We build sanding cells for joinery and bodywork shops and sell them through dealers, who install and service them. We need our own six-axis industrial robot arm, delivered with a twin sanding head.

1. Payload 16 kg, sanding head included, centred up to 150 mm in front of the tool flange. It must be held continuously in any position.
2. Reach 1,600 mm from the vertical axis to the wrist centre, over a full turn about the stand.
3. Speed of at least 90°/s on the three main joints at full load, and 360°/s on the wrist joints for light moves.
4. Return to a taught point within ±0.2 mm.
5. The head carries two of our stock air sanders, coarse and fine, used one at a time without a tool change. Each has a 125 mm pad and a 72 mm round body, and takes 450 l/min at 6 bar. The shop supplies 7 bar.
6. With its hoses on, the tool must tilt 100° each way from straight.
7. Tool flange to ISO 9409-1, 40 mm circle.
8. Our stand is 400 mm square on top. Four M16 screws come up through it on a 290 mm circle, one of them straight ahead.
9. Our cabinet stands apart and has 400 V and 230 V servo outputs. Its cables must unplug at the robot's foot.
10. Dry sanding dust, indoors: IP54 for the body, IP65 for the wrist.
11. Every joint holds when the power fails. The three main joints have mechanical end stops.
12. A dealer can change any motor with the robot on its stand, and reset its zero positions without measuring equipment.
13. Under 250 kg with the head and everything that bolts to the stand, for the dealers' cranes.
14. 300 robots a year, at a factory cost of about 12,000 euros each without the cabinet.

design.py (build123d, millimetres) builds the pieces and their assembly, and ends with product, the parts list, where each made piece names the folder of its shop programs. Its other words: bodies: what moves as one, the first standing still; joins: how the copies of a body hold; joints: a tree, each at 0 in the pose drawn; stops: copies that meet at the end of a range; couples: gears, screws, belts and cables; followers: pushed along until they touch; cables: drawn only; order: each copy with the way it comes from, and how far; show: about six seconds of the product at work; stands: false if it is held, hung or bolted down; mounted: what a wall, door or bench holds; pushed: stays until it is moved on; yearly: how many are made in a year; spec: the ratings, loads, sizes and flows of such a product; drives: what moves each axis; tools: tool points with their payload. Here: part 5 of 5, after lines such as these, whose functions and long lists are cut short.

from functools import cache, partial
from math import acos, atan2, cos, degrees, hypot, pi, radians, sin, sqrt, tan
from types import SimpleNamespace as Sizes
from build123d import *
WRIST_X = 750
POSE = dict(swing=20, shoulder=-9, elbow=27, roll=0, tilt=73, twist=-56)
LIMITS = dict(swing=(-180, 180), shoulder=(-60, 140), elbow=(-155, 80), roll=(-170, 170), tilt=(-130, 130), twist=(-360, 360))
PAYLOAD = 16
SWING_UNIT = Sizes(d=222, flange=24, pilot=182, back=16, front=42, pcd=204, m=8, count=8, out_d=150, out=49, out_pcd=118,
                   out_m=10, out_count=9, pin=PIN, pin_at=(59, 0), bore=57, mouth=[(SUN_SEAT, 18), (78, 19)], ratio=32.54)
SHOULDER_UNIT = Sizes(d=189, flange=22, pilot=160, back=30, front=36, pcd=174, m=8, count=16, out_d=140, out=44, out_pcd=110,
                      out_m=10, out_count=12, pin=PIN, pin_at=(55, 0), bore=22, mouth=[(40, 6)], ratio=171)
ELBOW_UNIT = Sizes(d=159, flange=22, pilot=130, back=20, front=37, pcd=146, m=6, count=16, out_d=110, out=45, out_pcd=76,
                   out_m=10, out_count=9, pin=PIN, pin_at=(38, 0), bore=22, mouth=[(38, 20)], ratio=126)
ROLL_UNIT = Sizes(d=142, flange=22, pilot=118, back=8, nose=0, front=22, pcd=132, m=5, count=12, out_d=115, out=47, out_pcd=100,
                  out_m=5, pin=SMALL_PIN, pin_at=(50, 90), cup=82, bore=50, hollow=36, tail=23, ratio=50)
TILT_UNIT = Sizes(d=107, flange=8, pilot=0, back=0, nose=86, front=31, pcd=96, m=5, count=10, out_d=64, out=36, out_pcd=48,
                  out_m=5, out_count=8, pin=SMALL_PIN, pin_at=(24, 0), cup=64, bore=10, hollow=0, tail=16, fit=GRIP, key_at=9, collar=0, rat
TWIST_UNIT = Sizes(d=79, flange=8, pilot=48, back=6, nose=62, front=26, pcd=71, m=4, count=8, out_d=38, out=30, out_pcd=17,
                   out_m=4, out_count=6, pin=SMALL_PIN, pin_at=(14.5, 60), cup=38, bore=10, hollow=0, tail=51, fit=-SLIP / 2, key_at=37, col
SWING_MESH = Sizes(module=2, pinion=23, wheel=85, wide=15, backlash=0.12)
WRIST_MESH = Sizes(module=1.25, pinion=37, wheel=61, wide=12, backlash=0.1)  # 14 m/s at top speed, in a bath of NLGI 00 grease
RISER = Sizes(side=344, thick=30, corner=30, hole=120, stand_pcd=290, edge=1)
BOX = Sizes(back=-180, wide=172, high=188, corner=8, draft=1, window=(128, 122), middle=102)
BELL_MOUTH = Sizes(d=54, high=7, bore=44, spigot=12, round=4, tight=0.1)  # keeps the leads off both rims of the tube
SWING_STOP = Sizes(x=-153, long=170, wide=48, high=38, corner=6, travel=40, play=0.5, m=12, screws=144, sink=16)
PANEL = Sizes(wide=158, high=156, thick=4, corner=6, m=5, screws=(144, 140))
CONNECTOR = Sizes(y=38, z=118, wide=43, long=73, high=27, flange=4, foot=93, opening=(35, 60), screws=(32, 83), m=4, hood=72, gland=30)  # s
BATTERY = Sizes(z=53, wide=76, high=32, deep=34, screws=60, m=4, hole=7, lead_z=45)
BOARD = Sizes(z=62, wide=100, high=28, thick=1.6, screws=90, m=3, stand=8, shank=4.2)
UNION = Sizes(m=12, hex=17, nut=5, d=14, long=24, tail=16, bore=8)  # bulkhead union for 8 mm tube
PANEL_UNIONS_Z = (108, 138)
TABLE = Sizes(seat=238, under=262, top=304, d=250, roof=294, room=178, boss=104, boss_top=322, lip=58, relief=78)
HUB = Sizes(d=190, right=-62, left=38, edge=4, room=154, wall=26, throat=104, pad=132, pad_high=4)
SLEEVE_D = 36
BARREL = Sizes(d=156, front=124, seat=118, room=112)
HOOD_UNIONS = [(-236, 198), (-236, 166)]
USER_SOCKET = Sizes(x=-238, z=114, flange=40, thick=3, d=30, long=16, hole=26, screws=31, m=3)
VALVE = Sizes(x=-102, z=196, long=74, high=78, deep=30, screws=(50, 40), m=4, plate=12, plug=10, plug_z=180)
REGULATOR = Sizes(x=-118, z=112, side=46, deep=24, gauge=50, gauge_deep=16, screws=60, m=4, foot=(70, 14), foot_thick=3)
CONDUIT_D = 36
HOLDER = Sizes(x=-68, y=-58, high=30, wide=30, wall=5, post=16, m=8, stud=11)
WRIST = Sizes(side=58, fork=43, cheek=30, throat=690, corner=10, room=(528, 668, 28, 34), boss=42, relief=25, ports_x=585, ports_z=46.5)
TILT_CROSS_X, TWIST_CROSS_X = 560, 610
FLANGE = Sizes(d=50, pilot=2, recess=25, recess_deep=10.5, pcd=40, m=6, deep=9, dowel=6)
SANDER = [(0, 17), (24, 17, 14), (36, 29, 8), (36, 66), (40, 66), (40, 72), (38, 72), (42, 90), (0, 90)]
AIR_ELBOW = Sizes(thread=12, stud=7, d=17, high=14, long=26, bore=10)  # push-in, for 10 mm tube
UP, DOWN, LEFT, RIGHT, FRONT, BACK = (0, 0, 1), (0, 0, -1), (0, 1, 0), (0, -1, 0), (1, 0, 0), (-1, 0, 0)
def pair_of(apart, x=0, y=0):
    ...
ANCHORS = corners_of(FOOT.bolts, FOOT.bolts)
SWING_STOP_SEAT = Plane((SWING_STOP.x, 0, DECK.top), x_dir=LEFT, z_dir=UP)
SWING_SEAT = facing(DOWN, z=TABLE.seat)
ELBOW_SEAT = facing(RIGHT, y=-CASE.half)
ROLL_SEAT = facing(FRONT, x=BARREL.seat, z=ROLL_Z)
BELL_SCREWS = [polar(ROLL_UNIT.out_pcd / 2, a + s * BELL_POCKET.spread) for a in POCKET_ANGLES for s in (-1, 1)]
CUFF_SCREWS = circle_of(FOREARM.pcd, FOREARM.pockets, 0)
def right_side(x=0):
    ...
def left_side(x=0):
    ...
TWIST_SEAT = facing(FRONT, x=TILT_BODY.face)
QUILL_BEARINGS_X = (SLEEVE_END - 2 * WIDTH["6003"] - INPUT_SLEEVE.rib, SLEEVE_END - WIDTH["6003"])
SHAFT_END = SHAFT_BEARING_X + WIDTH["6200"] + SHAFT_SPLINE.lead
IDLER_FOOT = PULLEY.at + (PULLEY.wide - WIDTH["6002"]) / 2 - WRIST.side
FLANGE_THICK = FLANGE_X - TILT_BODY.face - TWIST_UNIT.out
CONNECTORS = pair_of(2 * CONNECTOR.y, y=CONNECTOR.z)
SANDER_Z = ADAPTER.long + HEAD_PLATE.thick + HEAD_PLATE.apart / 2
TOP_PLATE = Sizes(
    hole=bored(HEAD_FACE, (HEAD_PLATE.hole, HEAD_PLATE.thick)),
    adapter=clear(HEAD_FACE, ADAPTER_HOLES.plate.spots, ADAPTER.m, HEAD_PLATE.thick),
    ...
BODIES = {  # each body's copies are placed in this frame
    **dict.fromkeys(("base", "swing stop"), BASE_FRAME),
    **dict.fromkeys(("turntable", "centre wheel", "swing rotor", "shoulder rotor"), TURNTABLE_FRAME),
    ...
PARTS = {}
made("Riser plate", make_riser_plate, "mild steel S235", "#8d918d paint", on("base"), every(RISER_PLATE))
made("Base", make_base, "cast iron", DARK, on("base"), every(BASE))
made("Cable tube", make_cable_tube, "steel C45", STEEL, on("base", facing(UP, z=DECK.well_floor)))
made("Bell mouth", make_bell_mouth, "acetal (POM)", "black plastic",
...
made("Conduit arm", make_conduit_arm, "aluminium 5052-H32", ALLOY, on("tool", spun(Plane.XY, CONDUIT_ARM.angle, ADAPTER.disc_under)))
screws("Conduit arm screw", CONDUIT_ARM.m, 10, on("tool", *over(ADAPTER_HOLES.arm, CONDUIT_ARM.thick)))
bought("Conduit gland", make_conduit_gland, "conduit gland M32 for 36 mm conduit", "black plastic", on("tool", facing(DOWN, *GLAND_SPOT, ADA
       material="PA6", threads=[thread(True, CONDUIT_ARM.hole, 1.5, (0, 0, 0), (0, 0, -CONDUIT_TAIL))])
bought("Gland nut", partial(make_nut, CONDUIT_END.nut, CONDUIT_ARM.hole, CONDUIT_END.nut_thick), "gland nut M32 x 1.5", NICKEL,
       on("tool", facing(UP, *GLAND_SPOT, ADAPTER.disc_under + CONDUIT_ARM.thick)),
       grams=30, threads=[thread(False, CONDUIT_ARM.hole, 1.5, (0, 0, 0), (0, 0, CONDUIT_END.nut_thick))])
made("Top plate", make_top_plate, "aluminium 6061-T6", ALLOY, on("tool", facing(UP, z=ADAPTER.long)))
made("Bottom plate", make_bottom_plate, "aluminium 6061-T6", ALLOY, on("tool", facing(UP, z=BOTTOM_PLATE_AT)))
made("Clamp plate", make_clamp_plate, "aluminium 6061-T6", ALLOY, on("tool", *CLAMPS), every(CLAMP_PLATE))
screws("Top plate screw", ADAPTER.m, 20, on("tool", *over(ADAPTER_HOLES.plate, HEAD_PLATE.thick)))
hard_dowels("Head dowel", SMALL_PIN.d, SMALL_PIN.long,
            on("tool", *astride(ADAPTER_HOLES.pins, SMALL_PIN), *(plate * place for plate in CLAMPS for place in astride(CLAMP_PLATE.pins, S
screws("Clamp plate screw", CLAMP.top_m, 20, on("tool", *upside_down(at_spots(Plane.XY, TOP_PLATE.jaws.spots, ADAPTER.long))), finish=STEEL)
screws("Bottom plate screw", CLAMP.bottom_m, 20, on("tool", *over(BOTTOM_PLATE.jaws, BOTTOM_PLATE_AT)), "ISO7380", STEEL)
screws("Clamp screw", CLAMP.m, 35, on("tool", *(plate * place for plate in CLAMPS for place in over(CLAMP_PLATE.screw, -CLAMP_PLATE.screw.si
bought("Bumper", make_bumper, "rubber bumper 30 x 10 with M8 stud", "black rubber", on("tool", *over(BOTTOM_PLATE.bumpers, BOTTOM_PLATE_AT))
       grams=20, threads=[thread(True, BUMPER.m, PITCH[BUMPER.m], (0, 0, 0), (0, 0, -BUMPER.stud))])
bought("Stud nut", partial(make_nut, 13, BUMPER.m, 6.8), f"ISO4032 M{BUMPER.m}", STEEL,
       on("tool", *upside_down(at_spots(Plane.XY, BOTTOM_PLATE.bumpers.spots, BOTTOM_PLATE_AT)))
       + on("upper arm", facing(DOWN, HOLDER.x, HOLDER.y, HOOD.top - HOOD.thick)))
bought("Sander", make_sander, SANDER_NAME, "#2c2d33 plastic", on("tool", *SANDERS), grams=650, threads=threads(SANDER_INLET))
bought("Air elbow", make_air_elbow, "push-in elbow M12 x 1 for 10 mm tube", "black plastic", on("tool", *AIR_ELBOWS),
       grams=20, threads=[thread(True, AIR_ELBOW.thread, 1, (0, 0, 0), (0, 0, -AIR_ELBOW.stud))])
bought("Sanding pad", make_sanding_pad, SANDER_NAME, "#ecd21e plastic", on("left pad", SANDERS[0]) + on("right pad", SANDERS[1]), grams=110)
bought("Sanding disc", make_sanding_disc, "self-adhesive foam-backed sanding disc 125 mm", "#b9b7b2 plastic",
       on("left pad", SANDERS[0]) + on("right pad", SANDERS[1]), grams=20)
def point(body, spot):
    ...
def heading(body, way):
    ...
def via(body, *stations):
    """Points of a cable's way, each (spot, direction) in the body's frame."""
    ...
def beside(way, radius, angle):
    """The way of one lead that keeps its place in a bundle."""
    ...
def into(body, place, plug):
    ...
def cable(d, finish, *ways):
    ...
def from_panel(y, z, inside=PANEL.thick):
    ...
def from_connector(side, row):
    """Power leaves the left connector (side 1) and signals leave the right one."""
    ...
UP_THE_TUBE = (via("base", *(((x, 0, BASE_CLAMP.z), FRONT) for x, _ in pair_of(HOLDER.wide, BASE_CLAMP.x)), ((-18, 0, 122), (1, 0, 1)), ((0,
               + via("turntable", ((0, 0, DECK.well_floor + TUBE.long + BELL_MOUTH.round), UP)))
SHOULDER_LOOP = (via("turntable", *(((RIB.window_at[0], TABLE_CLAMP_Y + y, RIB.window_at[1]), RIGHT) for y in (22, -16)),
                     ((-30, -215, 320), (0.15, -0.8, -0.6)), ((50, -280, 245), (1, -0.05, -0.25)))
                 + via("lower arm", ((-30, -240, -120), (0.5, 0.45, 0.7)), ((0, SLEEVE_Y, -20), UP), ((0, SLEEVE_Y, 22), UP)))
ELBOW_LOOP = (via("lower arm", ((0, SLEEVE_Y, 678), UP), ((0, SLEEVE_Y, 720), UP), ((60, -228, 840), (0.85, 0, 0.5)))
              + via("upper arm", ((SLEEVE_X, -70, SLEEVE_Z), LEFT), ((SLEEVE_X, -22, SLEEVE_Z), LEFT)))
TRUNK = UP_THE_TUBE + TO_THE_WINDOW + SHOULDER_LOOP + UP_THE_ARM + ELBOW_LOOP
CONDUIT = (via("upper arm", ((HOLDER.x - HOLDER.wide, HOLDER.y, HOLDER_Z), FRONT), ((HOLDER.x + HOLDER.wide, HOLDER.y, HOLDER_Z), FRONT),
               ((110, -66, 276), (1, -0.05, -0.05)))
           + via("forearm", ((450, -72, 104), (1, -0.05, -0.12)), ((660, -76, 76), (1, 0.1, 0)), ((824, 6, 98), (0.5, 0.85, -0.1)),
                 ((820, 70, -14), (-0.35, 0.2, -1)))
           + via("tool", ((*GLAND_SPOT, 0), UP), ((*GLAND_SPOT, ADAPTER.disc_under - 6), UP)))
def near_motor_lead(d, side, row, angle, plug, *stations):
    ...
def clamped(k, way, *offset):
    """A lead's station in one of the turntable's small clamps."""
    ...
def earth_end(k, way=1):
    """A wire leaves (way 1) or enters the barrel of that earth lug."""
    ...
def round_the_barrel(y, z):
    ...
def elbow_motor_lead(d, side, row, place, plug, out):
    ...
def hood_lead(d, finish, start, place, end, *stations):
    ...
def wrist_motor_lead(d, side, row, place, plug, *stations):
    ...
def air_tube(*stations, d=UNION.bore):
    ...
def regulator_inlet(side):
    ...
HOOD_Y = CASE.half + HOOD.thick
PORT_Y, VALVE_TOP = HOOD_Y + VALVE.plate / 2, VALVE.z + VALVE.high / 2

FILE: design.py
GLAND_X = BOX.back - PANEL.thick - CONNECTOR.high - CONNECTOR.hood + CONNECTOR.gland * 0.75
BOARD_X = BOX.back - PANEL.thick + BOARD.stand + BOARD.thick
SANDER_TUBES = [beside(CONDUIT, 6, angle) for angle in (0, 180)]

CABLES = [
    near_motor_lead(9, 1, 0, 18, 0, ((-46, -4, 368), BACK), clamped(0, LEFT, 0, 0, -3), ((-86, 130, 356), (0.1, 1, 0)), ((-62, 192, 366), (0.5, 0.4, 0.7))),
    near_motor_lead(6, -1, 0, 54, 1, ((-46, -4, 378), (-1, 0, -0.2)), *(clamped(0, LEFT, 0, y, 4.5) for y, _ in pair_of(HOLDER.wide)),
                    ((-86, 130, 410), (0.1, 1, 0.8)), ((-68, 190, 476), (0.5, 0.4, 0.7))),
    near_motor_lead(9, 1, 1, 90, 2, clamped(1, UP, 0, -3, -8), ((100, 44, 510), (0.7, 0.7, 0.1))),
    near_motor_lead(6, -1, 1, 126, 3, clamped(1, UP, 0, 5, 0), ((84, 60, 510), (0.4, 1, 0.1))),
    elbow_motor_lead(7, 1, 2, (11, 0), 0, 0),
    elbow_motor_lead(5, -1, 2, (11, 36), 1, 7),
    cable(5, "grey rubber", from_connector(-1, 6), beside(TRUNK, 11, 324), round_the_barrel(3, 8),
          via("upper arm", ((VALVE.x + VALVE.long / 2 + VALVE.plug, PORT_Y, VALVE.plug_z), BACK))),
    wrist_motor_lead(6, 1, 3, (11, 72), 2, ((-232, -44, 172), (0, -0.5, -1)), ((-186, -62, 128), FRONT)),
    wrist_motor_lead(5, -1, 3, (11, 144), 3, ((-244, -50, 180), (0, -0.7, -1))),
    wrist_motor_lead(6, 1, 4, (11, 288), 4, ((-226, 40, 172), (0, 0.5, -1)), ((-186, 62, 128), FRONT)),
    wrist_motor_lead(5, -1, 4, (11, 216), 5, ((-224, 52, 182), (0, 0.7, -1))),
    wrist_motor_lead(6, 1, 5, (11, 108), 6, ((-260, -46, 164), (0, -0.5, -1)), ((-222, -52, 118), (1, 0.2, -0.3))),
    wrist_motor_lead(5, -1, 5, (11, 180), 7, ((-262, -32, 170), (-0.1, -0.5, -1)), ((-265, -46, 128), (0, 0, -1))),
    hood_lead(6, "grey rubber", from_connector(-1, 7), (11, 252), via("upper arm", ((USER_SOCKET.x, HOOD_Y - 8, USER_SOCKET.z), LEFT)),
              ((-252, 26, 160), (0, 0.4, -1))),
    *(hood_lead(UNION.bore, "blue plastic", from_panel(0, z, UNION.tail - PANEL.thick), (4, angle), via("upper arm", ((x, HOOD_Y - UNION.tail, up), LEFT)))
      for z, angle, (x, up) in zip(PANEL_UNIONS_Z, (90, 270), HOOD_UNIONS)),
    cable(BELL_MOUTH.bore - 1, "#b4b6b8 rubber", UP_THE_TUBE[-2:]),
    cable(SLEEVE_D, "#b4b6b8 rubber", SHOULDER_LOOP),
    cable(SLEEVE_D, "#b4b6b8 rubber", ELBOW_LOOP),
    cable(CONDUIT_D, "#33353c plastic", CONDUIT),
    air_tube(((HOOD_UNIONS[0][0], HOOD_Y + UNION.long, HOOD_UNIONS[0][1]), LEFT), ((-226, 160, 246), (0.3, 0, 1)), ((-200, 124, 272), (0.3, -0.8, -0.5)),
             ((-184, 104, 180), (0.1, 0, -1)), regulator_inlet(1)),
    air_tube(((HOOD_UNIONS[1][0], HOOD_Y + UNION.long, HOOD_UNIONS[1][1]), LEFT), ((-208, 146, 150), (1, -0.2, -0.7)), regulator_inlet(-1)),
    air_tube(((REGULATOR.x, PORT_Y, REGULATOR.z + REGULATOR.side / 2), UP), ((REGULATOR.x, PORT_Y, VALVE.z - VALVE.high / 2), UP), d=AIR_ELBOW.bore),
    *(cable(AIR_ELBOW.bore, "white plastic",
            via("upper arm", ((x, PORT_Y, VALVE_TOP), UP), ((x - 40, 56, 280), (-0.7, -0.7, 0)), ((x - 66, -10, 274), (0.1, -1, -0.1))), tube)
      for (x, _), tube in zip(pair_of(VALVE.long / 2 - 8, VALVE.x), SANDER_TUBES)),
    *(cable(AIR_ELBOW.bore, "black plastic", tube[-1:], via("tool", ((GLAND_SPOT[0] + elbow.origin.X / 3, GLAND_SPOT[1], 56), UP)),
            into("tool", elbow.location, AIR_ELBOW))
      for tube, elbow in zip(SANDER_TUBES, AIR_ELBOWS)),
    *(cable(16, "black rubber", via("base", ((GLAND_X, y, CONNECTOR.z - CONNECTOR.long / 2 - 20), DOWN), ((GLAND_X - 20, y - 80, 8 - RISER.thick), (-0.2, -1, 0))))
      for y, _ in CONNECTORS),
    cable(3, "red plastic", from_panel(0, BATTERY.lead_z, -PANEL.thick), via("base", ((BOARD_X + 26, 14, 52), (0, 1, 0.6)), ((BOARD_X, 28, BOARD.z), BACK))),
    cable(4, "grey plastic", via("base", ((BOARD_X, -28, BOARD.z), FRONT), ((BOARD_X + 28, -32, 76), UP), ((BOX.back + PANEL.thick, -CONNECTOR.y, 92), BACK))),
    cable(4, "green plastic", earth_end(0), via("base", ((BOX.back - 26, -130, 2 - RISER.thick), (-0.2, -1, 0)))),
    cable(4, "green plastic", earth_end(1), earth_end(2, -1)),
    hood_lead(4, "green plastic", from_connector(1, 7), (6, 180), earth_end(3, -1), ((-258, 0, 180), (-0.4, 0, -1))),
]


# ---------------------------------------------------------------- order of assembly

def named(piece, *numbers):
    return [f"{piece}-{n}" for n in numbers or range(1, len(PARTS[piece].copies) + 1)]


def copies_in(*items):
    """Copy names from copy names and piece names; a piece stands for all its copies."""
    return [name for item in items for name in (named(item) if item in PARTS else [item])]


def put(body, way, travel, *items):
    """The copies come in along a straight line, from that side of the body's frame."""
    return {"put": copies_in(*items), "from": heading(body, way), "travel": travel}


def lead_in(body, moves, *items):
    """The copies come in round a corner; the moves lead from their place outward."""
    return {"put": copies_in(*items), "path": [heading(body, move) for move in moves]}


def drive_in(piece, *numbers, travel=80):
    """Screws, pins and plugs go in along their own axis."""
    place = PARTS[piece].copies[numbers[0] - 1 if numbers else 0][1]
    return {"put": named(piece, *numbers), "from": list(place.z_axis.direction), "travel": travel}


def group(name, first, *steps):
    return {"group": name, "steps": [{"put": copies_in(*first)}, *steps]}


def bearing(size, number):
    return f"Outer ring {size}-{number}", f"Inner ring {size}-{number}"


def servo(side, number):
    return [f"{part} {side}-{number}" for part in ("Stator", "Rotor", "Brake", "Encoder")]


def wave_unit(name):
    return f"{name} reducer case", f"{name} reducer output", f"{name} wave generator"


def key_on(piece, number):
    return {"put": named(piece, number), "from": list(PARTS[piece].copies[number - 1][1].x_axis.direction), "travel": 8}


def cycloid_unit(name):
    return f"{name} reducer case", f"{name} reducer carrier"


def earthed(*numbers):
    return [drive_in(piece, *numbers, travel=30) for piece in ("Earth washer", "Earth lug", "Earth screw")]


def cross_drive(name, number, housing, gear, hub, away):
    """A cross shaft with its two bearings and its seal, in its housing, with its mitre gear."""
    inward = tuple(-v for v in away)
    return [group(f"{name} shaft", [f"Cross shaft-{number}"], put("forearm", inward, 50, *bearing("6000", 2 * number - 1)),
                  put("forearm", inward, 40, f"Gear shim-{hub - 1}"), key_on("Hub key", hub)),
            group(name, [housing], put("forearm", away, 70, f"@{name} shaft"), put("forearm", away, 50, f"Cross seal-{number}"),
                  put("forearm", away, 50, *bearing("6000", 2 * number)), put("forearm", away, 30, f"Circlip-{number}"),
                  key_on("Hub key", len(MITRE_HUBS) + number), put("forearm", inward, 40, gear), drive_in("Gear screw", hub, travel=12))]


def idler(number, away):
    return group(f"idler {number}", [f"Idler eccentric-{number}"], put("forearm", away, 20, *bearing("6002", number)))


HAND_PLUGS = [k for k, (body, _) in enumerate(PARTS["Grease plug"].copies, 1) if body == "hand"]

# Screws are of class 12.9 and go in with thread locker. Those that bear on or screw into aluminium get 2.4 (M4), 4.5 (M5) and
# 7.5 N m (M6), so that their heads press with 150 MPa at most; pilots and dowels keep these joints in place.
# The wrist goes on without its covers: turning its pulleys lets first the tube's spline and then the shaft's slip in.
# The panel, the motor plate, the wrist's motors and its covers are laid in face sealant.
# The harness is threaded before its contacts go into their plugs; these steps are left out
ORDER = [
    put("base", UP, 50, "Riser plate"),
    drive_in("Base dowel"),
    group("centre gear", ["Swing sun gear"], put("base", UP, 20, "Centre wheel"), drive_in("Centre wheel screw"), put("base", UP, 20, *bearing("6813", 1)),
          put("base", DOWN, 20, *bearing("6813", 2))),
    group("swing reducer", cycloid_unit("Swing"), put("base", DOWN, 20, "Carrier dowel-1")),
    group("turntable", ["Turntable"], put("base", DOWN, 100, "Lip seal"), put("base", DOWN, 100, "@centre gear"), put("base", DOWN, 20, "Swing O-ring"),
          put("base", DOWN, 50, "@swing reducer"), drive_in("Swing case screw")),
    group("cable tube", ["Cable tube"], drive_in("Bell mouth", 1, travel=20)),
    group("pedestal", ["Base"], drive_in("Base cable clamp", travel=190), drive_in("Tube O-ring", travel=100), put("base", UP, 110, "@cable tube"),
          drive_in("Tube screw", travel=170), drive_in("Deck O-ring", travel=160), drive_in("Swing stop pin"), drive_in("Swing stop housing"),
          drive_in("Swing stop screw"), drive_in("Swing buffer"), put("base", UP, 160, "@turntable"),
          drive_in("Swing carrier screw", travel=220), drive_in("Bell mouth", 2, travel=240)),
    put("base", UP, 40, "@pedestal"),
    *(lead_in("base", [(0, 0, 55), (x, y, 0)], f"{piece}-{k}") for piece in ("Anchor washer", "Anchor screw") for k, (x, y) in enumerate(ANCHORS, 1)),
    group("panel", ["Connector panel"], put("base", BACK, 20, "Standoff"), put("base", BACK, 30, "Power connector", "Signal connector"),
          put("base", BACK, 20, "Battery box"), drive_in("Connector screw"),
          drive_in("Air union", 1, 2), drive_in("Union nut", 1, 2), put("base", FRONT, 30, "Battery board"), drive_in("Board screw")),
    put("base", BACK, 60, "@panel"), drive_in("Panel screw"), *earthed(1, 2, 3), put("base", BACK, 40, "Power connector hood", "Signal connector hood"),
    drive_in("Table cable clamp"), drive_in("Lead clamp", 1), drive_in("Lead clamp", 2, travel=240),
    group("swing motor", servo(130, 1), put("base", DOWN, 60, "Swing pinion"), drive_in("Swing washer"), drive_in("Swing pinion screw")),
    drive_in("Pilot O-ring", 1), put("base", UP, 100, "@swing motor"), drive_in("Large motor screw", 1, 2, 3, 4, travel=300),
    drive_in("Shoulder O-ring"), put("turntable", RIGHT, 100, *cycloid_unit("Shoulder")), drive_in("Shoulder case screw"),
    put("turntable", RIGHT, 20, "Carrier dowel-2"),
    group("shoulder motor", servo(130, 2), drive_in("Shoulder input gear"), drive_in("Input gear screw", 1, travel=140)),
    drive_in("Pilot O-ring", 2), put("turntable", LEFT, 180, "@shoulder motor"), drive_in("Large motor screw", 5, 6, 7, 8, travel=300),
    group("lower arm", ["Lower arm"], drive_in("Stop dowel"), drive_in("Shoulder stop block"), drive_in("Stop block"), drive_in("Stop screw"),
          *(drive_in("Stop pad", n, travel=30) for n in range(1, 5)), drive_in("Carrier O-ring")),
    put("lower arm", RIGHT, 80, "@lower arm"),
    drive_in("Hub O-ring", travel=120), drive_in("Shoulder plate", travel=120), drive_in("Shoulder hub screw", travel=150),
    group("tilt gear", ["Tilt wheel"], put("upper arm", BACK, 20, *bearing("6806", 1)), put("upper arm", FRONT, 20, *bearing("6806", 2))),
    group("wheels", ["Roll wheel"], put("upper arm", FRONT, 110, *bearing("6908", 1)), key_on("Key", 1), put("upper arm", BACK, 20, "Wheel seal-2"),
          put("upper arm", BACK, 20, "@tilt gear")),
    group("elbow motor", servo(100, 1), drive_in("Elbow input gear"), drive_in("Input gear screw", 2, travel=100)),
    *(group(f"{name.lower()} motor", servo(60, k), drive_in(f"{name} pinion"), drive_in("Pinion washer", k), drive_in(f"{name} pinion screw"))
      for k, name in enumerate(("Roll", "Tilt"), 1)),
    group("twist motor", servo(60, 3), put("upper arm", FRONT, 40, "Coupling"), drive_in("Coupling screw", travel=20)),
    group("motor plate", ["Motor plate"], put("upper arm", FRONT, 20, "Wheel seal-1")),
    group("roll reducer", wave_unit("Roll"), put("upper arm", FRONT, 20, "Wrist dowel-1")),
    group("elbow", ["Elbow housing"], drive_in("Elbow O-ring"), put("upper arm", RIGHT, 80, *cycloid_unit("Elbow")), drive_in("Elbow case screw"),
          put("upper arm", RIGHT, 20, "Carrier dowel-3"), drive_in("Elbow motor O-ring", travel=140), put("upper arm", LEFT, 240, "@elbow motor"),
          drive_in("Elbow motor screw", travel=260), drive_in("Roll O-ring"), put("upper arm", FRONT, 60, "@roll reducer"),
          drive_in("Roll case screw"), drive_in("Roll stop pin"), put("upper arm", BACK, 150, "@wheels"),
          drive_in("Plate dowel"), put("upper arm", BACK, 120, "@motor plate"), drive_in("Motor plate screw", travel=120),
          put("upper arm", BACK, 120, "@roll motor"), put("upper arm", BACK, 120, "@tilt motor"), drive_in("Wrist motor screw", travel=180),
          put("upper arm", BACK, 180, "Motor spacer"), put("upper arm", BACK, 180, "@twist motor"), drive_in("Spacer screw", travel=230)),
    put("upper arm", LEFT, 60, "@elbow"),
    drive_in("Elbow plate", travel=100), drive_in("Elbow hub screw", travel=130),
    put("forearm", FRONT, 60, "Forearm"),
    *(lead_in("forearm", [(34, 0, 0), (0, 2 * y, 2 * z)], f"Bell screw-{k}") for k, (y, z) in enumerate(BELL_SCREWS, 1)),
    drive_in("Wrist dowel", 2, travel=20),
    group("hand", ["Tilting body"], drive_in("Trunnion O-ring", travel=20), drive_in("Twist O-ring", travel=20), *(drive_in("Grease plug", n) for n in HAND_PLUGS)),
    group("tilt reducer", wave_unit("Tilt"), put("forearm", LEFT, 20, "Wrist dowel-3"), key_on("Hub key", 10)),
    group("twist reducer", wave_unit("Twist"), put("hand", FRONT, 20, "Wrist dowel-4"), put("hand", BACK, 40, *bearing("6000", 7)),
          put("hand", BACK, 40, "Gear shim-5"), key_on("Hub key", 6)),
    *cross_drive("tilt cross drive", 1, "Cartridge-1", "Tilt mitre gear", 2, RIGHT),
    *cross_drive("twist cross drive", 2, "Cartridge-2", "Twist mitre gear-2", 4, LEFT),
    *cross_drive("centre drive", 3, "Trunnion", "Twist mitre gear-3", 5, LEFT),
    group("inner shaft", ["Drive shaft"], key_on("Hub key", 3), put("forearm", FRONT, 50, "Twist mitre gear-1"), put("forearm", FRONT, 20, "Gear shim-2"),
          put("forearm", FRONT, 20, *bearing("6200", 1)), drive_in("Gear screw", 3, travel=12)),
    group("quill", ["Input sleeve"], put("forearm", BACK, 30, *bearing("6003", 1)), put("forearm", BACK, 20, "Quill seal"), put("forearm", BACK, 80, "Tilt quill"),
          put("forearm", FRONT, 40, *bearing("6003", 2)), put("forearm", BACK, 40, "Shaft seal"), put("forearm", FRONT, 30, "Quill shim"),
          key_on("Hub key", 1), put("forearm", FRONT, 40, "Tube mitre gear"), drive_in("Gear screw", 1, travel=12)),
    group("tube", ["Drive tube"], put("forearm", BACK, 20, "Shaft bush-1"), put("forearm", FRONT, 20, "Shaft bush-2")),
    group("tilt belt", ["Pulley-4"], put("forearm", LEFT, 20, "Tilt belt")), group("twist belt", ["Pulley-3"], put("forearm", RIGHT, 20, "Twist belt")),
    idler(1, RIGHT), idler(2, LEFT),
    group("wrist", ["Wrist housing"], drive_in("Sleeve O-ring", travel=20), *(drive_in("Cartridge O-ring", n, travel=20) for n in (1, 2)),
          put("forearm", BACK, 200, "@inner shaft"), put("forearm", BACK, 620, "@quill"),
          put("forearm", RIGHT, 70, "@tilt cross drive"), drive_in("Cartridge screw", 1, 2, 3, 4),
          put("forearm", LEFT, 70, "@twist cross drive"), drive_in("Cartridge screw", 5, 6, 7, 8),
          put("hand", FRONT, 140, "@hand"), put("forearm", RIGHT, 60, "@tilt reducer"), drive_in("Tilt case screw"),
          drive_in("Tilt output screw", travel=110), put("hand", FRONT, 70, "@twist reducer"), drive_in("Twist case screw"),
          lead_in("hand", [(-24, 0, 0), (0, 90, 0)], "Twist mitre gear-4"), drive_in("Gear screw", 6),
          put("hand", FRONT, 20, "Tool flange"), drive_in("Flange screw"),
          put("forearm", LEFT, 70, "@centre drive"), drive_in("Cartridge screw", 9, 10, 11, 12), put("forearm", LEFT, 50, *bearing("6912", 1)),
          put("forearm", RIGHT, 30, "Pulley-1"), put("forearm", LEFT, 30, "Pulley-2"), *(drive_in("Pulley screw", n, travel=16) for n in (1, 2)),
          put("forearm", RIGHT, 30, "@tilt belt"), put("forearm", LEFT, 30, "@twist belt"), *(drive_in("Pulley screw", n, travel=16) for n in (3, 4)),
          put("forearm", RIGHT, 30, "@idler 1"), put("forearm", LEFT, 30, "@idler 2"), drive_in("Idler screw", 1), drive_in("Idler screw", 2),
          put("forearm", BACK, 560, "@tube")),
    put("forearm", FRONT, 600, "@wrist"),
    *(lead_in("forearm", [(-34, 0, 0), (0, y, -z)], f"Cuff screw-{k}") for k, (y, z) in enumerate(CUFF_SCREWS, 1)),
    drive_in("Right cover"), drive_in("Right cover screw"), drive_in("Left cover"), drive_in("Left cover screw"),
    *(drive_in("Grease plug", n, travel=100) for n in range(1, len(PARTS["Grease plug"].copies) + 1) if n not in HAND_PLUGS),
    drive_in("Arm bracket"), drive_in("Arm bracket screw"),
    put("upper arm", UP, 120, "Elbow bracket"), drive_in("Elbow bracket screw"),
    drive_in("Motor plug M23", 1, 2), drive_in("Motor plug M23", 3, 4),
    *(drive_in("Motor plug M12", n, n + 1, travel=20) for n in (1, 3, 5, 7)),
    {"put": named("Cable tie"), "in_place": "tied"},
    group("hood back", ["Hood back"], drive_in("Clinch nut M5", travel=10)),
    group("hood", ["Hood"], drive_in("Clinch nut M3", travel=10), drive_in("Clinch nut M4", travel=10), put("upper arm", DOWN, 180, "@hood back"),
          put("upper arm", UP, 20, "Cowl"), drive_in("Conduit holder"), lead_in("upper arm", [(0, 0, -30), (150, 0, 0)], "Stud nut-3"), *earthed(4),
          drive_in("Air union", 3, 4), lead_in("upper arm", [(0, -30, 0), (320, 0, 0)], *named("Union nut", 3, 4)), drive_in("User socket"),
          drive_in("Socket screw"), drive_in("Valve block"), drive_in("Valve screw"), drive_in("Regulator"), drive_in("Regulator screw")),
    put("upper arm", BACK, 320, "@hood"), drive_in("Lead tie"), drive_in("Hood screw", 1, 2, 3), drive_in("Hood screw", 4, 5),
    drive_in("Tool dowel"), drive_in("Tool adapter"), drive_in("Adapter screw"), drive_in("Head dowel", 1, 2),
    drive_in("Conduit arm"), drive_in("Conduit arm screw"),
    *(group(f"sander {k}", [f"Clamp plate-{k}"], put("tool", way, 80, f"Sander-{k}", f"Sanding pad-{k}"), put("tool", way, 20, f"Sanding disc-{k}"),
            drive_in("Clamp screw", k), drive_in("Air elbow", k), drive_in("Head dowel", 2 * k + 1, 2 * k + 2))
      for k, way in ((1, BACK), (2, FRONT))),
    put("tool", UP, 40, "Top plate"), drive_in("Top plate screw"),
    put("tool", UP, 40, "@sander 1"), put("tool", UP, 40, "@sander 2"),
    *(lead_in("tool", [(0, 0, -22), (2 * x, 0, 0)], f"Clamp plate screw-{k}") for k, (x, _) in enumerate(TOP_PLATE.jaws.spots, 1)),
    lead_in("tool", [(0, 0, -14), (0, 120, 0)], "Conduit gland"), lead_in("tool", [(0, 0, 9), (0, 90, 0)], "Gland nut"),
    group("head foot", ["Bottom plate"], drive_in("Bumper"), drive_in("Stud nut", 1, 2)),
    put("tool", UP, 40, "@head foot"), drive_in("Bottom plate screw"),
]


# ---------------------------------------------------------------- the robot

def placed(piece):
    shape = PARTS[piece].maker()
    return [place * shape for _, place in PARTS[piece].copies]


def hinge(name, carrier, body, at, axis):
    joint = {"name": name, "type": "hinge", "on": carrier, "moves": body, "at": point(body, at), "axis": heading(body, axis)}
    return joint | ({"range": [limit - POSE[name] for limit in LIMITS[name]]} if name in LIMITS else {})


def spindle(body, carrier, at, axis):
    return hinge(body, carrier, body, at, axis)


def geared(follows, drive, ratio, follower, driver, **kind):
    return {"follows": follows, "drive": drive, "ratio": ratio, "between": copies_in(follower, driver), **kind}


def pressed(size, number, housing, journal):
    outer, inner = bearing(size, number)
    return [[outer, housing, "press"], [inner, journal, "press"]]


def driven(piece, *hosts):
    """Each copy of a piece is pressed into its host."""
    return [[copy, host, "press"] for copy, host in zip(named(piece), copies_in(*hosts), strict=True)]


CROSS_HOUSINGS = copies_in("Cartridge", "Trunnion")


if __name__ == "__main__":
    assembly = Compound(children=[
        *placed("Riser plate"),  # Riser plate
        *placed("Base"),  # Base
        *placed("Cable tube"),  # Cable tube
        *placed("Bell mouth"),  # Bell mouth
        *placed("Swing stop housing"),  # Swing stop housing
        *placed("Swing stop pin"),  # Swing stop pin
        *placed("Swing buffer"),  # Swing buffer
        *placed("Swing stop screw"),  # Swing stop screw
        *placed("Connector panel"),  # Connector panel
        *placed("Battery board"),  # Battery board
        *placed("Base dowel"),  # Base dowel
        *placed("Anchor washer"),  # Anchor washer
        *placed("Anchor screw"),  # Anchor screw
        *placed("Tube screw"),  # Tube screw
        *placed("Swing carrier screw"),  # Swing carrier screw
        *placed("Panel screw"),  # Panel screw
        *placed("Power connector"),  # Power connector
        *placed("Power connector hood"),  # Power connector hood
        *placed("Signal connector"),  # Signal connector
        *placed("Signal connector hood"),  # Signal connector hood
        *placed("Connector screw"),  # Connector screw
        *placed("Battery box"),  # Battery box
        *placed("Standoff"),  # Standoff
        *placed("Board screw"),  # Board screw
        *placed("Earth washer"),  # Earth washer
        *placed("Earth lug"),  # Earth lug
        *placed("Earth screw"),  # Earth screw
        *placed("Stator 130"),  # Stator 130
        *placed("Rotor 130"),  # Rotor 130
        *placed("Brake 130"),  # Brake 130
        *placed("Encoder 130"),  # Encoder 130
        *placed("Stator 100"),  # Stator 100
        *placed("Rotor 100"),  # Rotor 100
        *placed("Brake 100"),  # Brake 100
        *placed("Encoder 100"),  # Encoder 100
        *placed("Stator 60"),  # Stator 60
        *placed("Rotor 60"),  # Rotor 60
        *placed("Brake 60"),  # Brake 60
        *placed("Encoder 60"),  # Encoder 60
        *placed("Motor plug M23"),  # Motor plug M23
        *placed("Motor plug M12"),  # Motor plug M12
        *placed("Large motor screw"),  # Large motor screw
        *placed("Elbow motor screw"),  # Elbow motor screw
        *placed("Wrist motor screw"),  # Wrist motor screw
        *placed("Spacer screw"),  # Spacer screw
        *placed("Turntable"),  # Turntable
        *placed("Swing reducer case"),  # Swing reducer case
        *placed("Swing reducer carrier"),  # Swing reducer carrier
        *placed("Swing sun gear"),  # Swing sun gear
        *placed("Centre wheel"),  # Centre wheel
        *placed("Swing pinion"),  # Swing pinion
        *placed("Swing washer"),  # Swing washer
        *placed("Swing pinion screw"),  # Swing pinion screw
        *placed("Centre wheel screw"),  # Centre wheel screw
        *placed("Swing case screw"),  # Swing case screw
        *placed("Lip seal"),  # Lip seal
        *placed("Lower arm"),  # Lower arm
        *placed("Shoulder reducer case"),  # Shoulder reducer case
        *placed("Shoulder reducer carrier"),  # Shoulder reducer carrier
        *placed("Elbow reducer case"),  # Elbow reducer case
        *placed("Elbow reducer carrier"),  # Elbow reducer carrier
        *placed("Shoulder input gear"),  # Shoulder input gear
        *placed("Elbow input gear"),  # Elbow input gear
        *placed("Input gear screw"),  # Input gear screw
        *placed("Shoulder case screw"),  # Shoulder case screw
        *placed("Elbow case screw"),  # Elbow case screw
        *placed("Shoulder plate"),  # Shoulder plate
        *placed("Elbow plate"),  # Elbow plate
        *placed("Shoulder hub screw"),  # Shoulder hub screw
        *placed("Elbow hub screw"),  # Elbow hub screw
        *placed("Shoulder stop block"),  # Shoulder stop block
        *placed("Stop block"),  # Stop block
        *placed("Stop pad"),  # Stop pad
        *placed("Stop dowel"),  # Stop dowel
        *placed("Carrier dowel"),  # Carrier dowel
        *placed("Stop screw"),  # Stop screw
        *placed("Arm bracket"),  # Arm bracket
        *placed("Arm bracket screw"),  # Arm bracket screw
        *placed("Elbow housing"),  # Elbow housing
        *placed("Motor plate"),  # Motor plate
        *placed("Motor spacer"),  # Motor spacer
        *placed("Plate dowel"),  # Plate dowel
        *placed("Motor plate screw"),  # Motor plate screw
        *placed("Roll pinion"),  # Roll pinion
        *placed("Tilt pinion"),  # Tilt pinion
        *placed("Pinion washer"),  # Pinion washer
        *placed("Roll pinion screw"),  # Roll pinion screw
        *placed("Tilt pinion screw"),  # Tilt pinion screw
        *placed("Roll wheel"),  # Roll wheel
        *placed("Tilt wheel"),  # Tilt wheel
        *placed("Coupling"),  # Coupling
        *placed("Coupling screw"),  # Coupling screw
        *placed("Roll reducer case"),  # Roll reducer case
        *placed("Roll reducer output"),  # Roll reducer output
        *placed("Roll wave generator"),  # Roll wave generator
        *placed("Roll case screw"),  # Roll case screw
        *placed("Roll stop pin"),  # Roll stop pin
        *placed("Key"),  # Key
        *placed("Wheel seal"),  # Wheel seal
        *placed("Hood"),  # Hood
        *placed("Hood back"),  # Hood back
        *placed("Cowl"),  # Cowl
        *placed("Hood screw"),  # Hood screw
        *placed("Lead tie"),  # Lead tie
        *placed("Air union"),  # Air union
        *placed("Union nut"),  # Union nut
        *placed("User socket"),  # User socket
        *placed("Socket screw"),  # Socket screw
        *placed("Valve block"),  # Valve block
        *placed("Regulator"),  # Regulator
        *placed("Valve screw"),  # Valve screw
        *placed("Regulator screw"),  # Regulator screw
        *placed("Clinch nut M3"),  # Clinch nut M3
        *placed("Clinch nut M4"),  # Clinch nut M4
        *placed("Clinch nut M5"),  # Clinch nut M5
        *placed("Elbow bracket"),  # Elbow bracket
        *placed("Elbow bracket screw"),  # Elbow bracket screw
        *placed("Cable tie"),  # Cable tie
        *placed("Conduit holder"),  # Conduit holder
        *placed("Base cable clamp"),  # Base cable clamp
        *placed("Table cable clamp"),  # Table cable clamp
        *placed("Lead clamp"),  # Lead clamp
        *placed("Forearm"),  # Forearm
        *placed("Bell screw"),  # Bell screw
        *placed("Cuff screw"),  # Cuff screw
        *placed("Drive tube"),  # Drive tube
        *placed("Tilt quill"),  # Tilt quill
        *placed("Drive shaft"),  # Drive shaft
        *placed("Shaft bush"),  # Shaft bush
        *placed("Quill seal"),  # Quill seal
        *placed("Shaft seal"),  # Shaft seal
        *placed("Cross seal"),  # Cross seal
        *placed("Input sleeve"),  # Input sleeve
        *placed("Wrist housing"),  # Wrist housing
        *placed("Cartridge"),  # Cartridge
        *placed("Trunnion"),  # Trunnion
        *placed("Cartridge screw"),  # Cartridge screw
        *placed("Circlip"),  # Circlip
        *placed("Cross shaft"),  # Cross shaft
        *placed("Tube mitre gear"),  # Tube mitre gear
        *placed("Tilt mitre gear"),  # Tilt mitre gear
        *placed("Twist mitre gear"),  # Twist mitre gear
        *placed("Quill shim"),  # Quill shim
        *placed("Gear shim"),  # Gear shim
        *placed("Pulley"),  # Pulley
        *placed("Hub key"),  # Hub key
        *placed("Gear screw"),  # Gear screw
        *placed("Pulley screw"),  # Pulley screw
        *placed("Tilt belt"),  # Tilt belt
        *placed("Twist belt"),  # Twist belt
        *placed("Idler eccentric"),  # Idler eccentric
        *placed("Idler screw"),  # Idler screw
        *placed("Tilt reducer case"),  # Tilt reducer case
        *placed("Tilt reducer output"),  # Tilt reducer output
        *placed("Tilt wave generator"),  # Tilt wave generator
        *placed("Tilt case screw"),  # Tilt case screw
        *placed("Right cover"),  # Right cover
        *placed("Left cover"),  # Left cover
        *placed("Right cover screw"),  # Right cover screw
        *placed("Left cover screw"),  # Left cover screw
        *placed("Tilting body"),  # Tilting body
        *placed("Tilt output screw"),  # Tilt output screw
        *placed("Twist reducer case"),  # Twist reducer case
        *placed("Twist reducer output"),  # Twist reducer output
        *placed("Twist wave generator"),  # Twist wave generator
        *placed("Twist case screw"),  # Twist case screw
        *placed("Tool flange"),  # Tool flange
        *placed("Flange screw"),  # Flange screw
        *placed("Wrist dowel"),  # Wrist dowel
        *placed("Outer ring 6813"),  # Outer ring 6813
        *placed("Inner ring 6813"),  # Inner ring 6813
        *placed("Outer ring 6908"),  # Outer ring 6908
        *placed("Inner ring 6908"),  # Inner ring 6908
        *placed("Outer ring 6806"),  # Outer ring 6806
        *placed("Inner ring 6806"),  # Inner ring 6806
        *placed("Outer ring 6912"),  # Outer ring 6912
        *placed("Inner ring 6912"),  # Inner ring 6912
        *placed("Outer ring 6003"),  # Outer ring 6003
        *placed("Inner ring 6003"),  # Inner ring 6003
        *placed("Outer ring 6002"),  # Outer ring 6002
        *placed("Inner ring 6002"),  # Inner ring 6002
        *placed("Outer ring 6000"),  # Outer ring 6000
        *placed("Inner ring 6000"),  # Inner ring 6000
        *placed("Outer ring 6200"),  # Outer ring 6200
        *placed("Inner ring 6200"),  # Inner ring 6200
        *placed("Swing O-ring"),  # Swing O-ring
        *placed("Shoulder O-ring"),  # Shoulder O-ring
        *placed("Pilot O-ring"),  # Pilot O-ring
        *placed("Elbow O-ring"),  # Elbow O-ring
        *placed("Elbow motor O-ring"),  # Elbow motor O-ring

        *placed("Roll O-ring"),  # Roll O-ring
        *placed("Hub O-ring"),  # Hub O-ring
        *placed("Tube O-ring"),  # Tube O-ring
        *placed("Sleeve O-ring"),  # Sleeve O-ring
        *placed("Cartridge O-ring"),  # Cartridge O-ring
        *placed("Trunnion O-ring"),  # Trunnion O-ring
        *placed("Twist O-ring"),  # Twist O-ring
        *placed("Deck O-ring"),  # Deck O-ring
        *placed("Carrier O-ring"),  # Carrier O-ring
        *placed("Grease plug"),  # Grease plug
        *placed("Tool adapter"),  # Tool adapter
        *placed("Tool dowel"),  # Tool dowel
        *placed("Adapter screw"),  # Adapter screw
        *placed("Conduit arm"),  # Conduit arm
        *placed("Conduit arm screw"),  # Conduit arm screw
        *placed("Conduit gland"),  # Conduit gland
        *placed("Gland nut"),  # Gland nut
        *placed("Top plate"),  # Top plate
        *placed("Bottom plate"),  # Bottom plate
        *placed("Clamp plate"),  # Clamp plate
        *placed("Top plate screw"),  # Top plate screw
        *placed("Head dowel"),  # Head dowel
        *placed("Clamp plate screw"),  # Clamp plate screw
        *placed("Bottom plate screw"),  # Bottom plate screw
        *placed("Clamp screw"),  # Clamp screw
        *placed("Bumper"),  # Bumper
        *placed("Stud nut"),  # Stud nut
        *placed("Sander"),  # Sander
        *placed("Air elbow"),  # Air elbow
        *placed("Sanding pad"),  # Sanding pad
        *placed("Sanding disc"),  # Sanding disc
    ])

product = {
    "name": "Six-axis industrial robot, 16 kg, 1600 mm, with twin sanding head",
    "yearly": 300,
    "pieces": {name: part.about for name, part in PARTS.items()},
    "bodies": {body: [f"{name}-{k}" for name, part in PARTS.items() for k, copy in enumerate(part.copies, 1) if copy[0] == body] for body in BODIES},
    "joins": [
        # Outer rings and pins in aluminium are also set with retaining compound, which holds them when warm
        *pressed("6813", 1, "Turntable-1", "Centre wheel-1"), ["Inner ring 6813-2", "Swing sun gear-1", "press"],
        *pressed("6908", 1, "Elbow housing-1", "Roll wheel-1"), *pressed("6912", 1, "Wrist housing-1", "Trunnion-1"),
        *pressed("6806", 1, "Motor plate-1", "Tilt wheel-1"), *pressed("6806", 2, "Roll wheel-1", "Tilt wheel-1"),
        *pressed("6003", 1, "Input sleeve-1", "Tilt quill-1"), *pressed("6003", 2, "Input sleeve-1", "Tilt quill-1"),
        *(join for k, housing in enumerate(CROSS_HOUSINGS, 1) for n in (2 * k - 1, 2 * k) for join in pressed("6000", n, housing, f"Cross shaft-{k}")),
        *pressed("6200", 1, "Wrist housing-1", "Drive shaft-1"),
        # No press may bear on a wave generator, so its bearing slides on with retaining compound
        ["Outer ring 6000-7", "Tilting body-1", "press"], ["Inner ring 6000-7", "Twist wave generator-1", "glue"],
        *driven("Inner ring 6002", "Idler eccentric"), *driven("Shaft bush", *["Drive tube"] * 2),
        *driven("Lip seal", "Turntable"), *driven("Wheel seal", "Motor plate", "Roll wheel"), *driven("Quill seal", "Input sleeve"),
        *driven("Shaft seal", "Tilt quill"), *driven("Cross seal", *CROSS_HOUSINGS),
        *driven("Bell mouth", *["Cable tube"] * 2), *driven("Swing buffer", "Swing stop pin"),
        *driven("Stop dowel", *["Lower arm"] * 4), *driven("Roll stop pin", "Elbow housing"),
        *driven("Carrier dowel", "Swing reducer carrier", "Shoulder reducer carrier", "Elbow reducer carrier"),
        *driven("Wrist dowel", "Roll reducer output", "Forearm", "Tilt reducer output", "Twist reducer output"),
        *driven("Head dowel", *["Tool adapter"] * 2, *["Clamp plate-1"] * 2, *["Clamp plate-2"] * 2),
        # Keys and soft m6 dowels are driven in; they are drawn at their nominal size
        *driven("Key", "Roll wheel"), *driven("Hub key", *KEYED_SHAFTS),
        *driven("Base dowel", *["Riser plate"] * 2), *driven("Plate dowel", *["Elbow housing"] * 2), *driven("Tool dowel", "Tool flange"),
        *([nut, "Hood-1", "press"] for nut in copies_in("Clinch nut M3", "Clinch nut M4")), *driven("Clinch nut M5", "Hood back"),
        *([pad, ("Shoulder stop block-1", "Stop block-1")[k // 2], "glue"] for k, pad in enumerate(named("Stop pad"))),
        *([post, "Connector panel-1", "press"] for post in named("Standoff")),
        ["Hood back-1", "Hood-1", "weld"], ["Cowl-1", "Hood-1", "weld"],  # TIG stitches
        *([tie, ("Arm bracket-1", "Arm bracket-2", "Elbow bracket-1")[k // 3], "tie"] for k, tie in enumerate(named("Cable tie"))),
        *([f"Sander-{k}", f"Clamp plate-{k}", "clamp"] for k in (1, 2)),
        *([f"Sanding disc-{k}", f"Sanding pad-{k}", "glue"] for k in (1, 2)),  # self-adhesive, peeled off when worn
    ],
    # The ranges are the bare robot's; with the head's gland and conduit fitted, programs keep axis 5 to 115 degrees each way,
    # and axes 4 and 6 to about half a turn
    "joints": [
        hinge("swing", "base", "turntable", SWING_SEAT.origin, UP),
        hinge("shoulder", "turntable", "lower arm", (0, HUB.right, 0), LEFT),
        hinge("elbow", "lower arm", "upper arm", ELBOW_SEAT.origin, LEFT),
        hinge("roll", "upper arm", "forearm", (BARREL.front, 0, 0), FRONT),
        hinge("tilt", "forearm", "hand", (0, 0, 0), LEFT),
        hinge("twist", "hand", "tool", (0, 0, -FLANGE_THICK), UP),
        spindle("centre wheel", "turntable", (0, 0, TABLE.roof), UP),
        spindle("swing rotor", "turntable", SWING_MOTOR.origin, UP),
        spindle("shoulder rotor", "turntable", SHOULDER_MOTOR.origin, LEFT),
        spindle("elbow rotor", "upper arm", ELBOW_MOTOR.origin, LEFT),
        spindle("roll wheel", "upper arm", ROLL_SEAT.origin, FRONT),
        spindle("roll rotor", "upper arm", ROLL_MOTOR.origin, FRONT),
        spindle("tilt input", "forearm", right_side(WRIST_X).origin, LEFT),
        spindle("tilt cross", "forearm", right_side(TILT_CROSS_X).origin, LEFT),
        spindle("drive tube", "forearm", (QUILL_BEARINGS_X[1], 0, 0), FRONT),
        spindle("tilt rotor", "upper arm", TILT_MOTOR.origin, FRONT),
        spindle("twist input", "hand", TWIST_SEAT.origin, FRONT),
        spindle("centre shaft", "hand", (0, WRIST.fork, 0), LEFT),
        spindle("twist cross", "forearm", left_side(TWIST_CROSS_X).origin, LEFT),
        spindle("twist rotor", "forearm", (SHAFT_END, 0, 0), FRONT),
        spindle("tilt idler", "forearm", (IDLERS[0] * Pos(0, 0, IDLER_FOOT)).position, LEFT),
        spindle("twist idler", "forearm", (IDLERS[1] * Pos(0, 0, IDLER_FOOT)).position, LEFT),
        spindle("left pad", "tool", (-SANDER[-1][1], 0, SANDER_Z), BACK),
        spindle("right pad", "tool", (SANDER[-1][1], 0, SANDER_Z), FRONT),
        {"name": "swing stop", "type": "slide", "on": "base", "moves": "swing stop", "at": point("base", SWING_STOP_SEAT.origin),
         "axis": heading("base", LEFT), "range": [-SWING_STOP.travel, SWING_STOP.travel]},
    ],
    "followers": [{"joint": "swing stop", "between": ["Swing buffer-1", "Turntable-1"], "pushed": True}],
    "stops": [{"joint": "swing stop", "at": side * SWING_STOP.travel, "between": ["Swing stop pin-1", "Swing stop housing-1"]} for side in (-1, 1)],
    # Roll also turns the motors of axes 5 and 6, and tilt that of axis 6; here each couple follows one joint
    "couples": [
        geared("centre wheel", "swing", -SWING_UNIT.ratio, "Swing sun gear", "Swing reducer carrier", unit=True),
        geared("swing rotor", "centre wheel", -SWING_MESH.wheel / SWING_MESH.pinion, "Swing pinion", "Centre wheel"),
        geared("shoulder rotor", "shoulder", SHOULDER_UNIT.ratio, "Shoulder input gear", "Shoulder reducer carrier", unit=True),
        geared("elbow rotor", "elbow", -ELBOW_UNIT.ratio, "Elbow input gear", "Elbow reducer carrier", unit=True),
        geared("roll wheel", "roll", -ROLL_UNIT.ratio, "Roll wave generator", "Roll reducer output", unit=True),
        geared("roll rotor", "roll wheel", -WRIST_MESH.wheel / WRIST_MESH.pinion, "Roll pinion", "Roll wheel"),
        geared("tilt input", "tilt", -TILT_UNIT.ratio, "Tilt wave generator", "Tilt reducer output", unit=True),
        geared("tilt cross", "tilt input", 1, "Pulley-1", "Pulley-4", belt="Tilt belt-1"),
        geared("drive tube", "tilt cross", -1, "Tube mitre gear", "Tilt mitre gear"),
        geared("tilt rotor", "drive tube", -WRIST_MESH.wheel / WRIST_MESH.pinion, "Tilt pinion", "Tilt wheel"),
        geared("twist input", "twist", -TWIST_UNIT.ratio, "Twist wave generator", "Twist reducer output", unit=True),
        geared("centre shaft", "twist input", -1, "Twist mitre gear-3", "Twist mitre gear-4"),
        geared("twist cross", "centre shaft", 1, "Pulley-2", "Pulley-3", belt="Twist belt-1"),
        geared("twist rotor", "twist cross", -1, "Twist mitre gear-1", "Twist mitre gear-2"),
        *({"follows": f"{name.lower()} idler", "drive": f"{name.lower()} cross", "between": [f"Outer ring 6002-{k}", f"Pulley-{k}"],
           "belt": f"{name} belt-1", "crossed": True} for k, name in enumerate(("Tilt", "Twist"), 1)),
    ],
    # Torques are the reducers' ratings, which each motor gives through its ratio up to 3000 rpm; top speed is for light moves.
    "drives": [
        {"joint": "swing", "by": servo(130, 1)[:2], "rated": 490, "peak": 1225, "speed": 145, "brake": True},
        {"joint": "shoulder", "by": servo(130, 2)[:2], "rated": 784, "peak": 1960, "speed": 105, "brake": True},
        # The payload includes the 5 kg head: centred on the sanders' axis, at full stretch, it asks about 250 N m of the elbow and 740 of the shoulder.
        {"joint": "elbow", "by": servo(100, 1)[:2], "rated": 412, "peak": 1029, "speed": 170, "brake": True},
        {"joint": "roll", "by": servo(60, 1)[:2], "rated": 76, "peak": 216, "speed": 420, "brake": True},
        {"joint": "tilt", "by": servo(60, 2)[:2], "rated": 51, "peak": 127, "speed": 420, "brake": True, "with": "roll"},
        {"joint": "twist", "by": servo(60, 3)[:2], "rated": 21, "peak": 44, "speed": 522, "brake": True, "with": "roll"},  # and with tilt
        {"joint": "left pad", "by": ["Sander-1", "Sanding pad-1"], "rated": 0.2, "peak": 0.4, "speed": 54000},
        {"joint": "right pad", "by": ["Sander-2", "Sanding pad-2"], "rated": 0.2, "peak": 0.4, "speed": 54000},
    ],
    "tools": [{"on": "Tool flange-1", "at": point("tool", (0, 0, 0)), "payload_kg": PAYLOAD}],
    # Rails, all from the cabinet through the two base connectors:
    #   400 V servo outputs: axes 1 and 2 5.5 A (16 A peak) on 4 x 1.5, axis 3 3.5 A (10 A peak) on 4 x 1, by the left connector
    #   230 V servo outputs: axes 4 to 6 2.8 A (8.4 A peak) on 4 x 0.75, by the left connector
    #   each drive limits its motor's current and trips on overload
    #   24 V 4 A for the brakes: from the safety relay through each drive's own brake output to a pair in its motor's power lead,
    #     so a brake opens only while its drive holds torque; the stop button drops the relay and the drives' contactor
    #   5 V 1.2 A and a data pair for each encoder, from its drive, by the right connector
    #   3.6 V 0.3 mA from the battery box through the battery board to the encoders' backup pins in the right connector
    #   24 V 1 A from two outputs to the valve block, and twelve cores to the user socket, by the right connector
    #   contacts used: left 18 of 20 for the phases and 12 of 12 for the brakes; right 24 + 7 + 3 + 12 = 46 of 51, with the screens on the frame
    #   air at 7 bar: two 8 x 6 tubes side by side to the regulator, set to 6.5; from the valves 10 x 7.5 tubes bring 450 l/min at 6 bar to one sander at a time
    #   earth: a core in each power lead, from the left connector's frame; screws on base, panel and hood
    # The leads follow in this order: power and encoder of axes 1, 2 and 3, valves, power and encoder of axes 4, 5 and 6, user socket,
    # air, the three sleeves and the conduit, the sanders' air, the cabinet's cables, battery, backup and the three earths.
    "cables": CABLES,
    "order": ORDER,
    "show": [
        {"move": {"swing": -30, "shoulder": 28, "elbow": -8, "tilt": -20, "left pad": 720}, "seconds": 1.3},
        {"move": {"shoulder": 48, "elbow": -42, "roll": 20, "tilt": -6, "left pad": 2160}, "seconds": 1.2},
        {"move": {"swing": 25, "shoulder": 10, "elbow": -25, "roll": -45, "tilt": -135, "twist": 180}, "seconds": 1.5},
        {"move": {"swing": 45, "shoulder": 35, "elbow": -15, "roll": 0, "tilt": -20, "right pad": 1440}, "seconds": 1.3},
        {"move": {"swing": 0, "shoulder": 0, "elbow": 0, "tilt": 0, "twist": 0, "right pad": 2160}, "seconds": 1.3},
    ],
    "stands": False,
    "mounted": ["Riser plate-1"],  # screwed to the stand of a fenced cell, whose door switch stops the drives
    "spec": {"grams": 200000,  # an estimate: about 170 kg for the arm, with 25 for the riser plate and 5 for the head
             "mates": [["Tool flange-1", f"PCD {FLANGE.pcd}"]]},
}
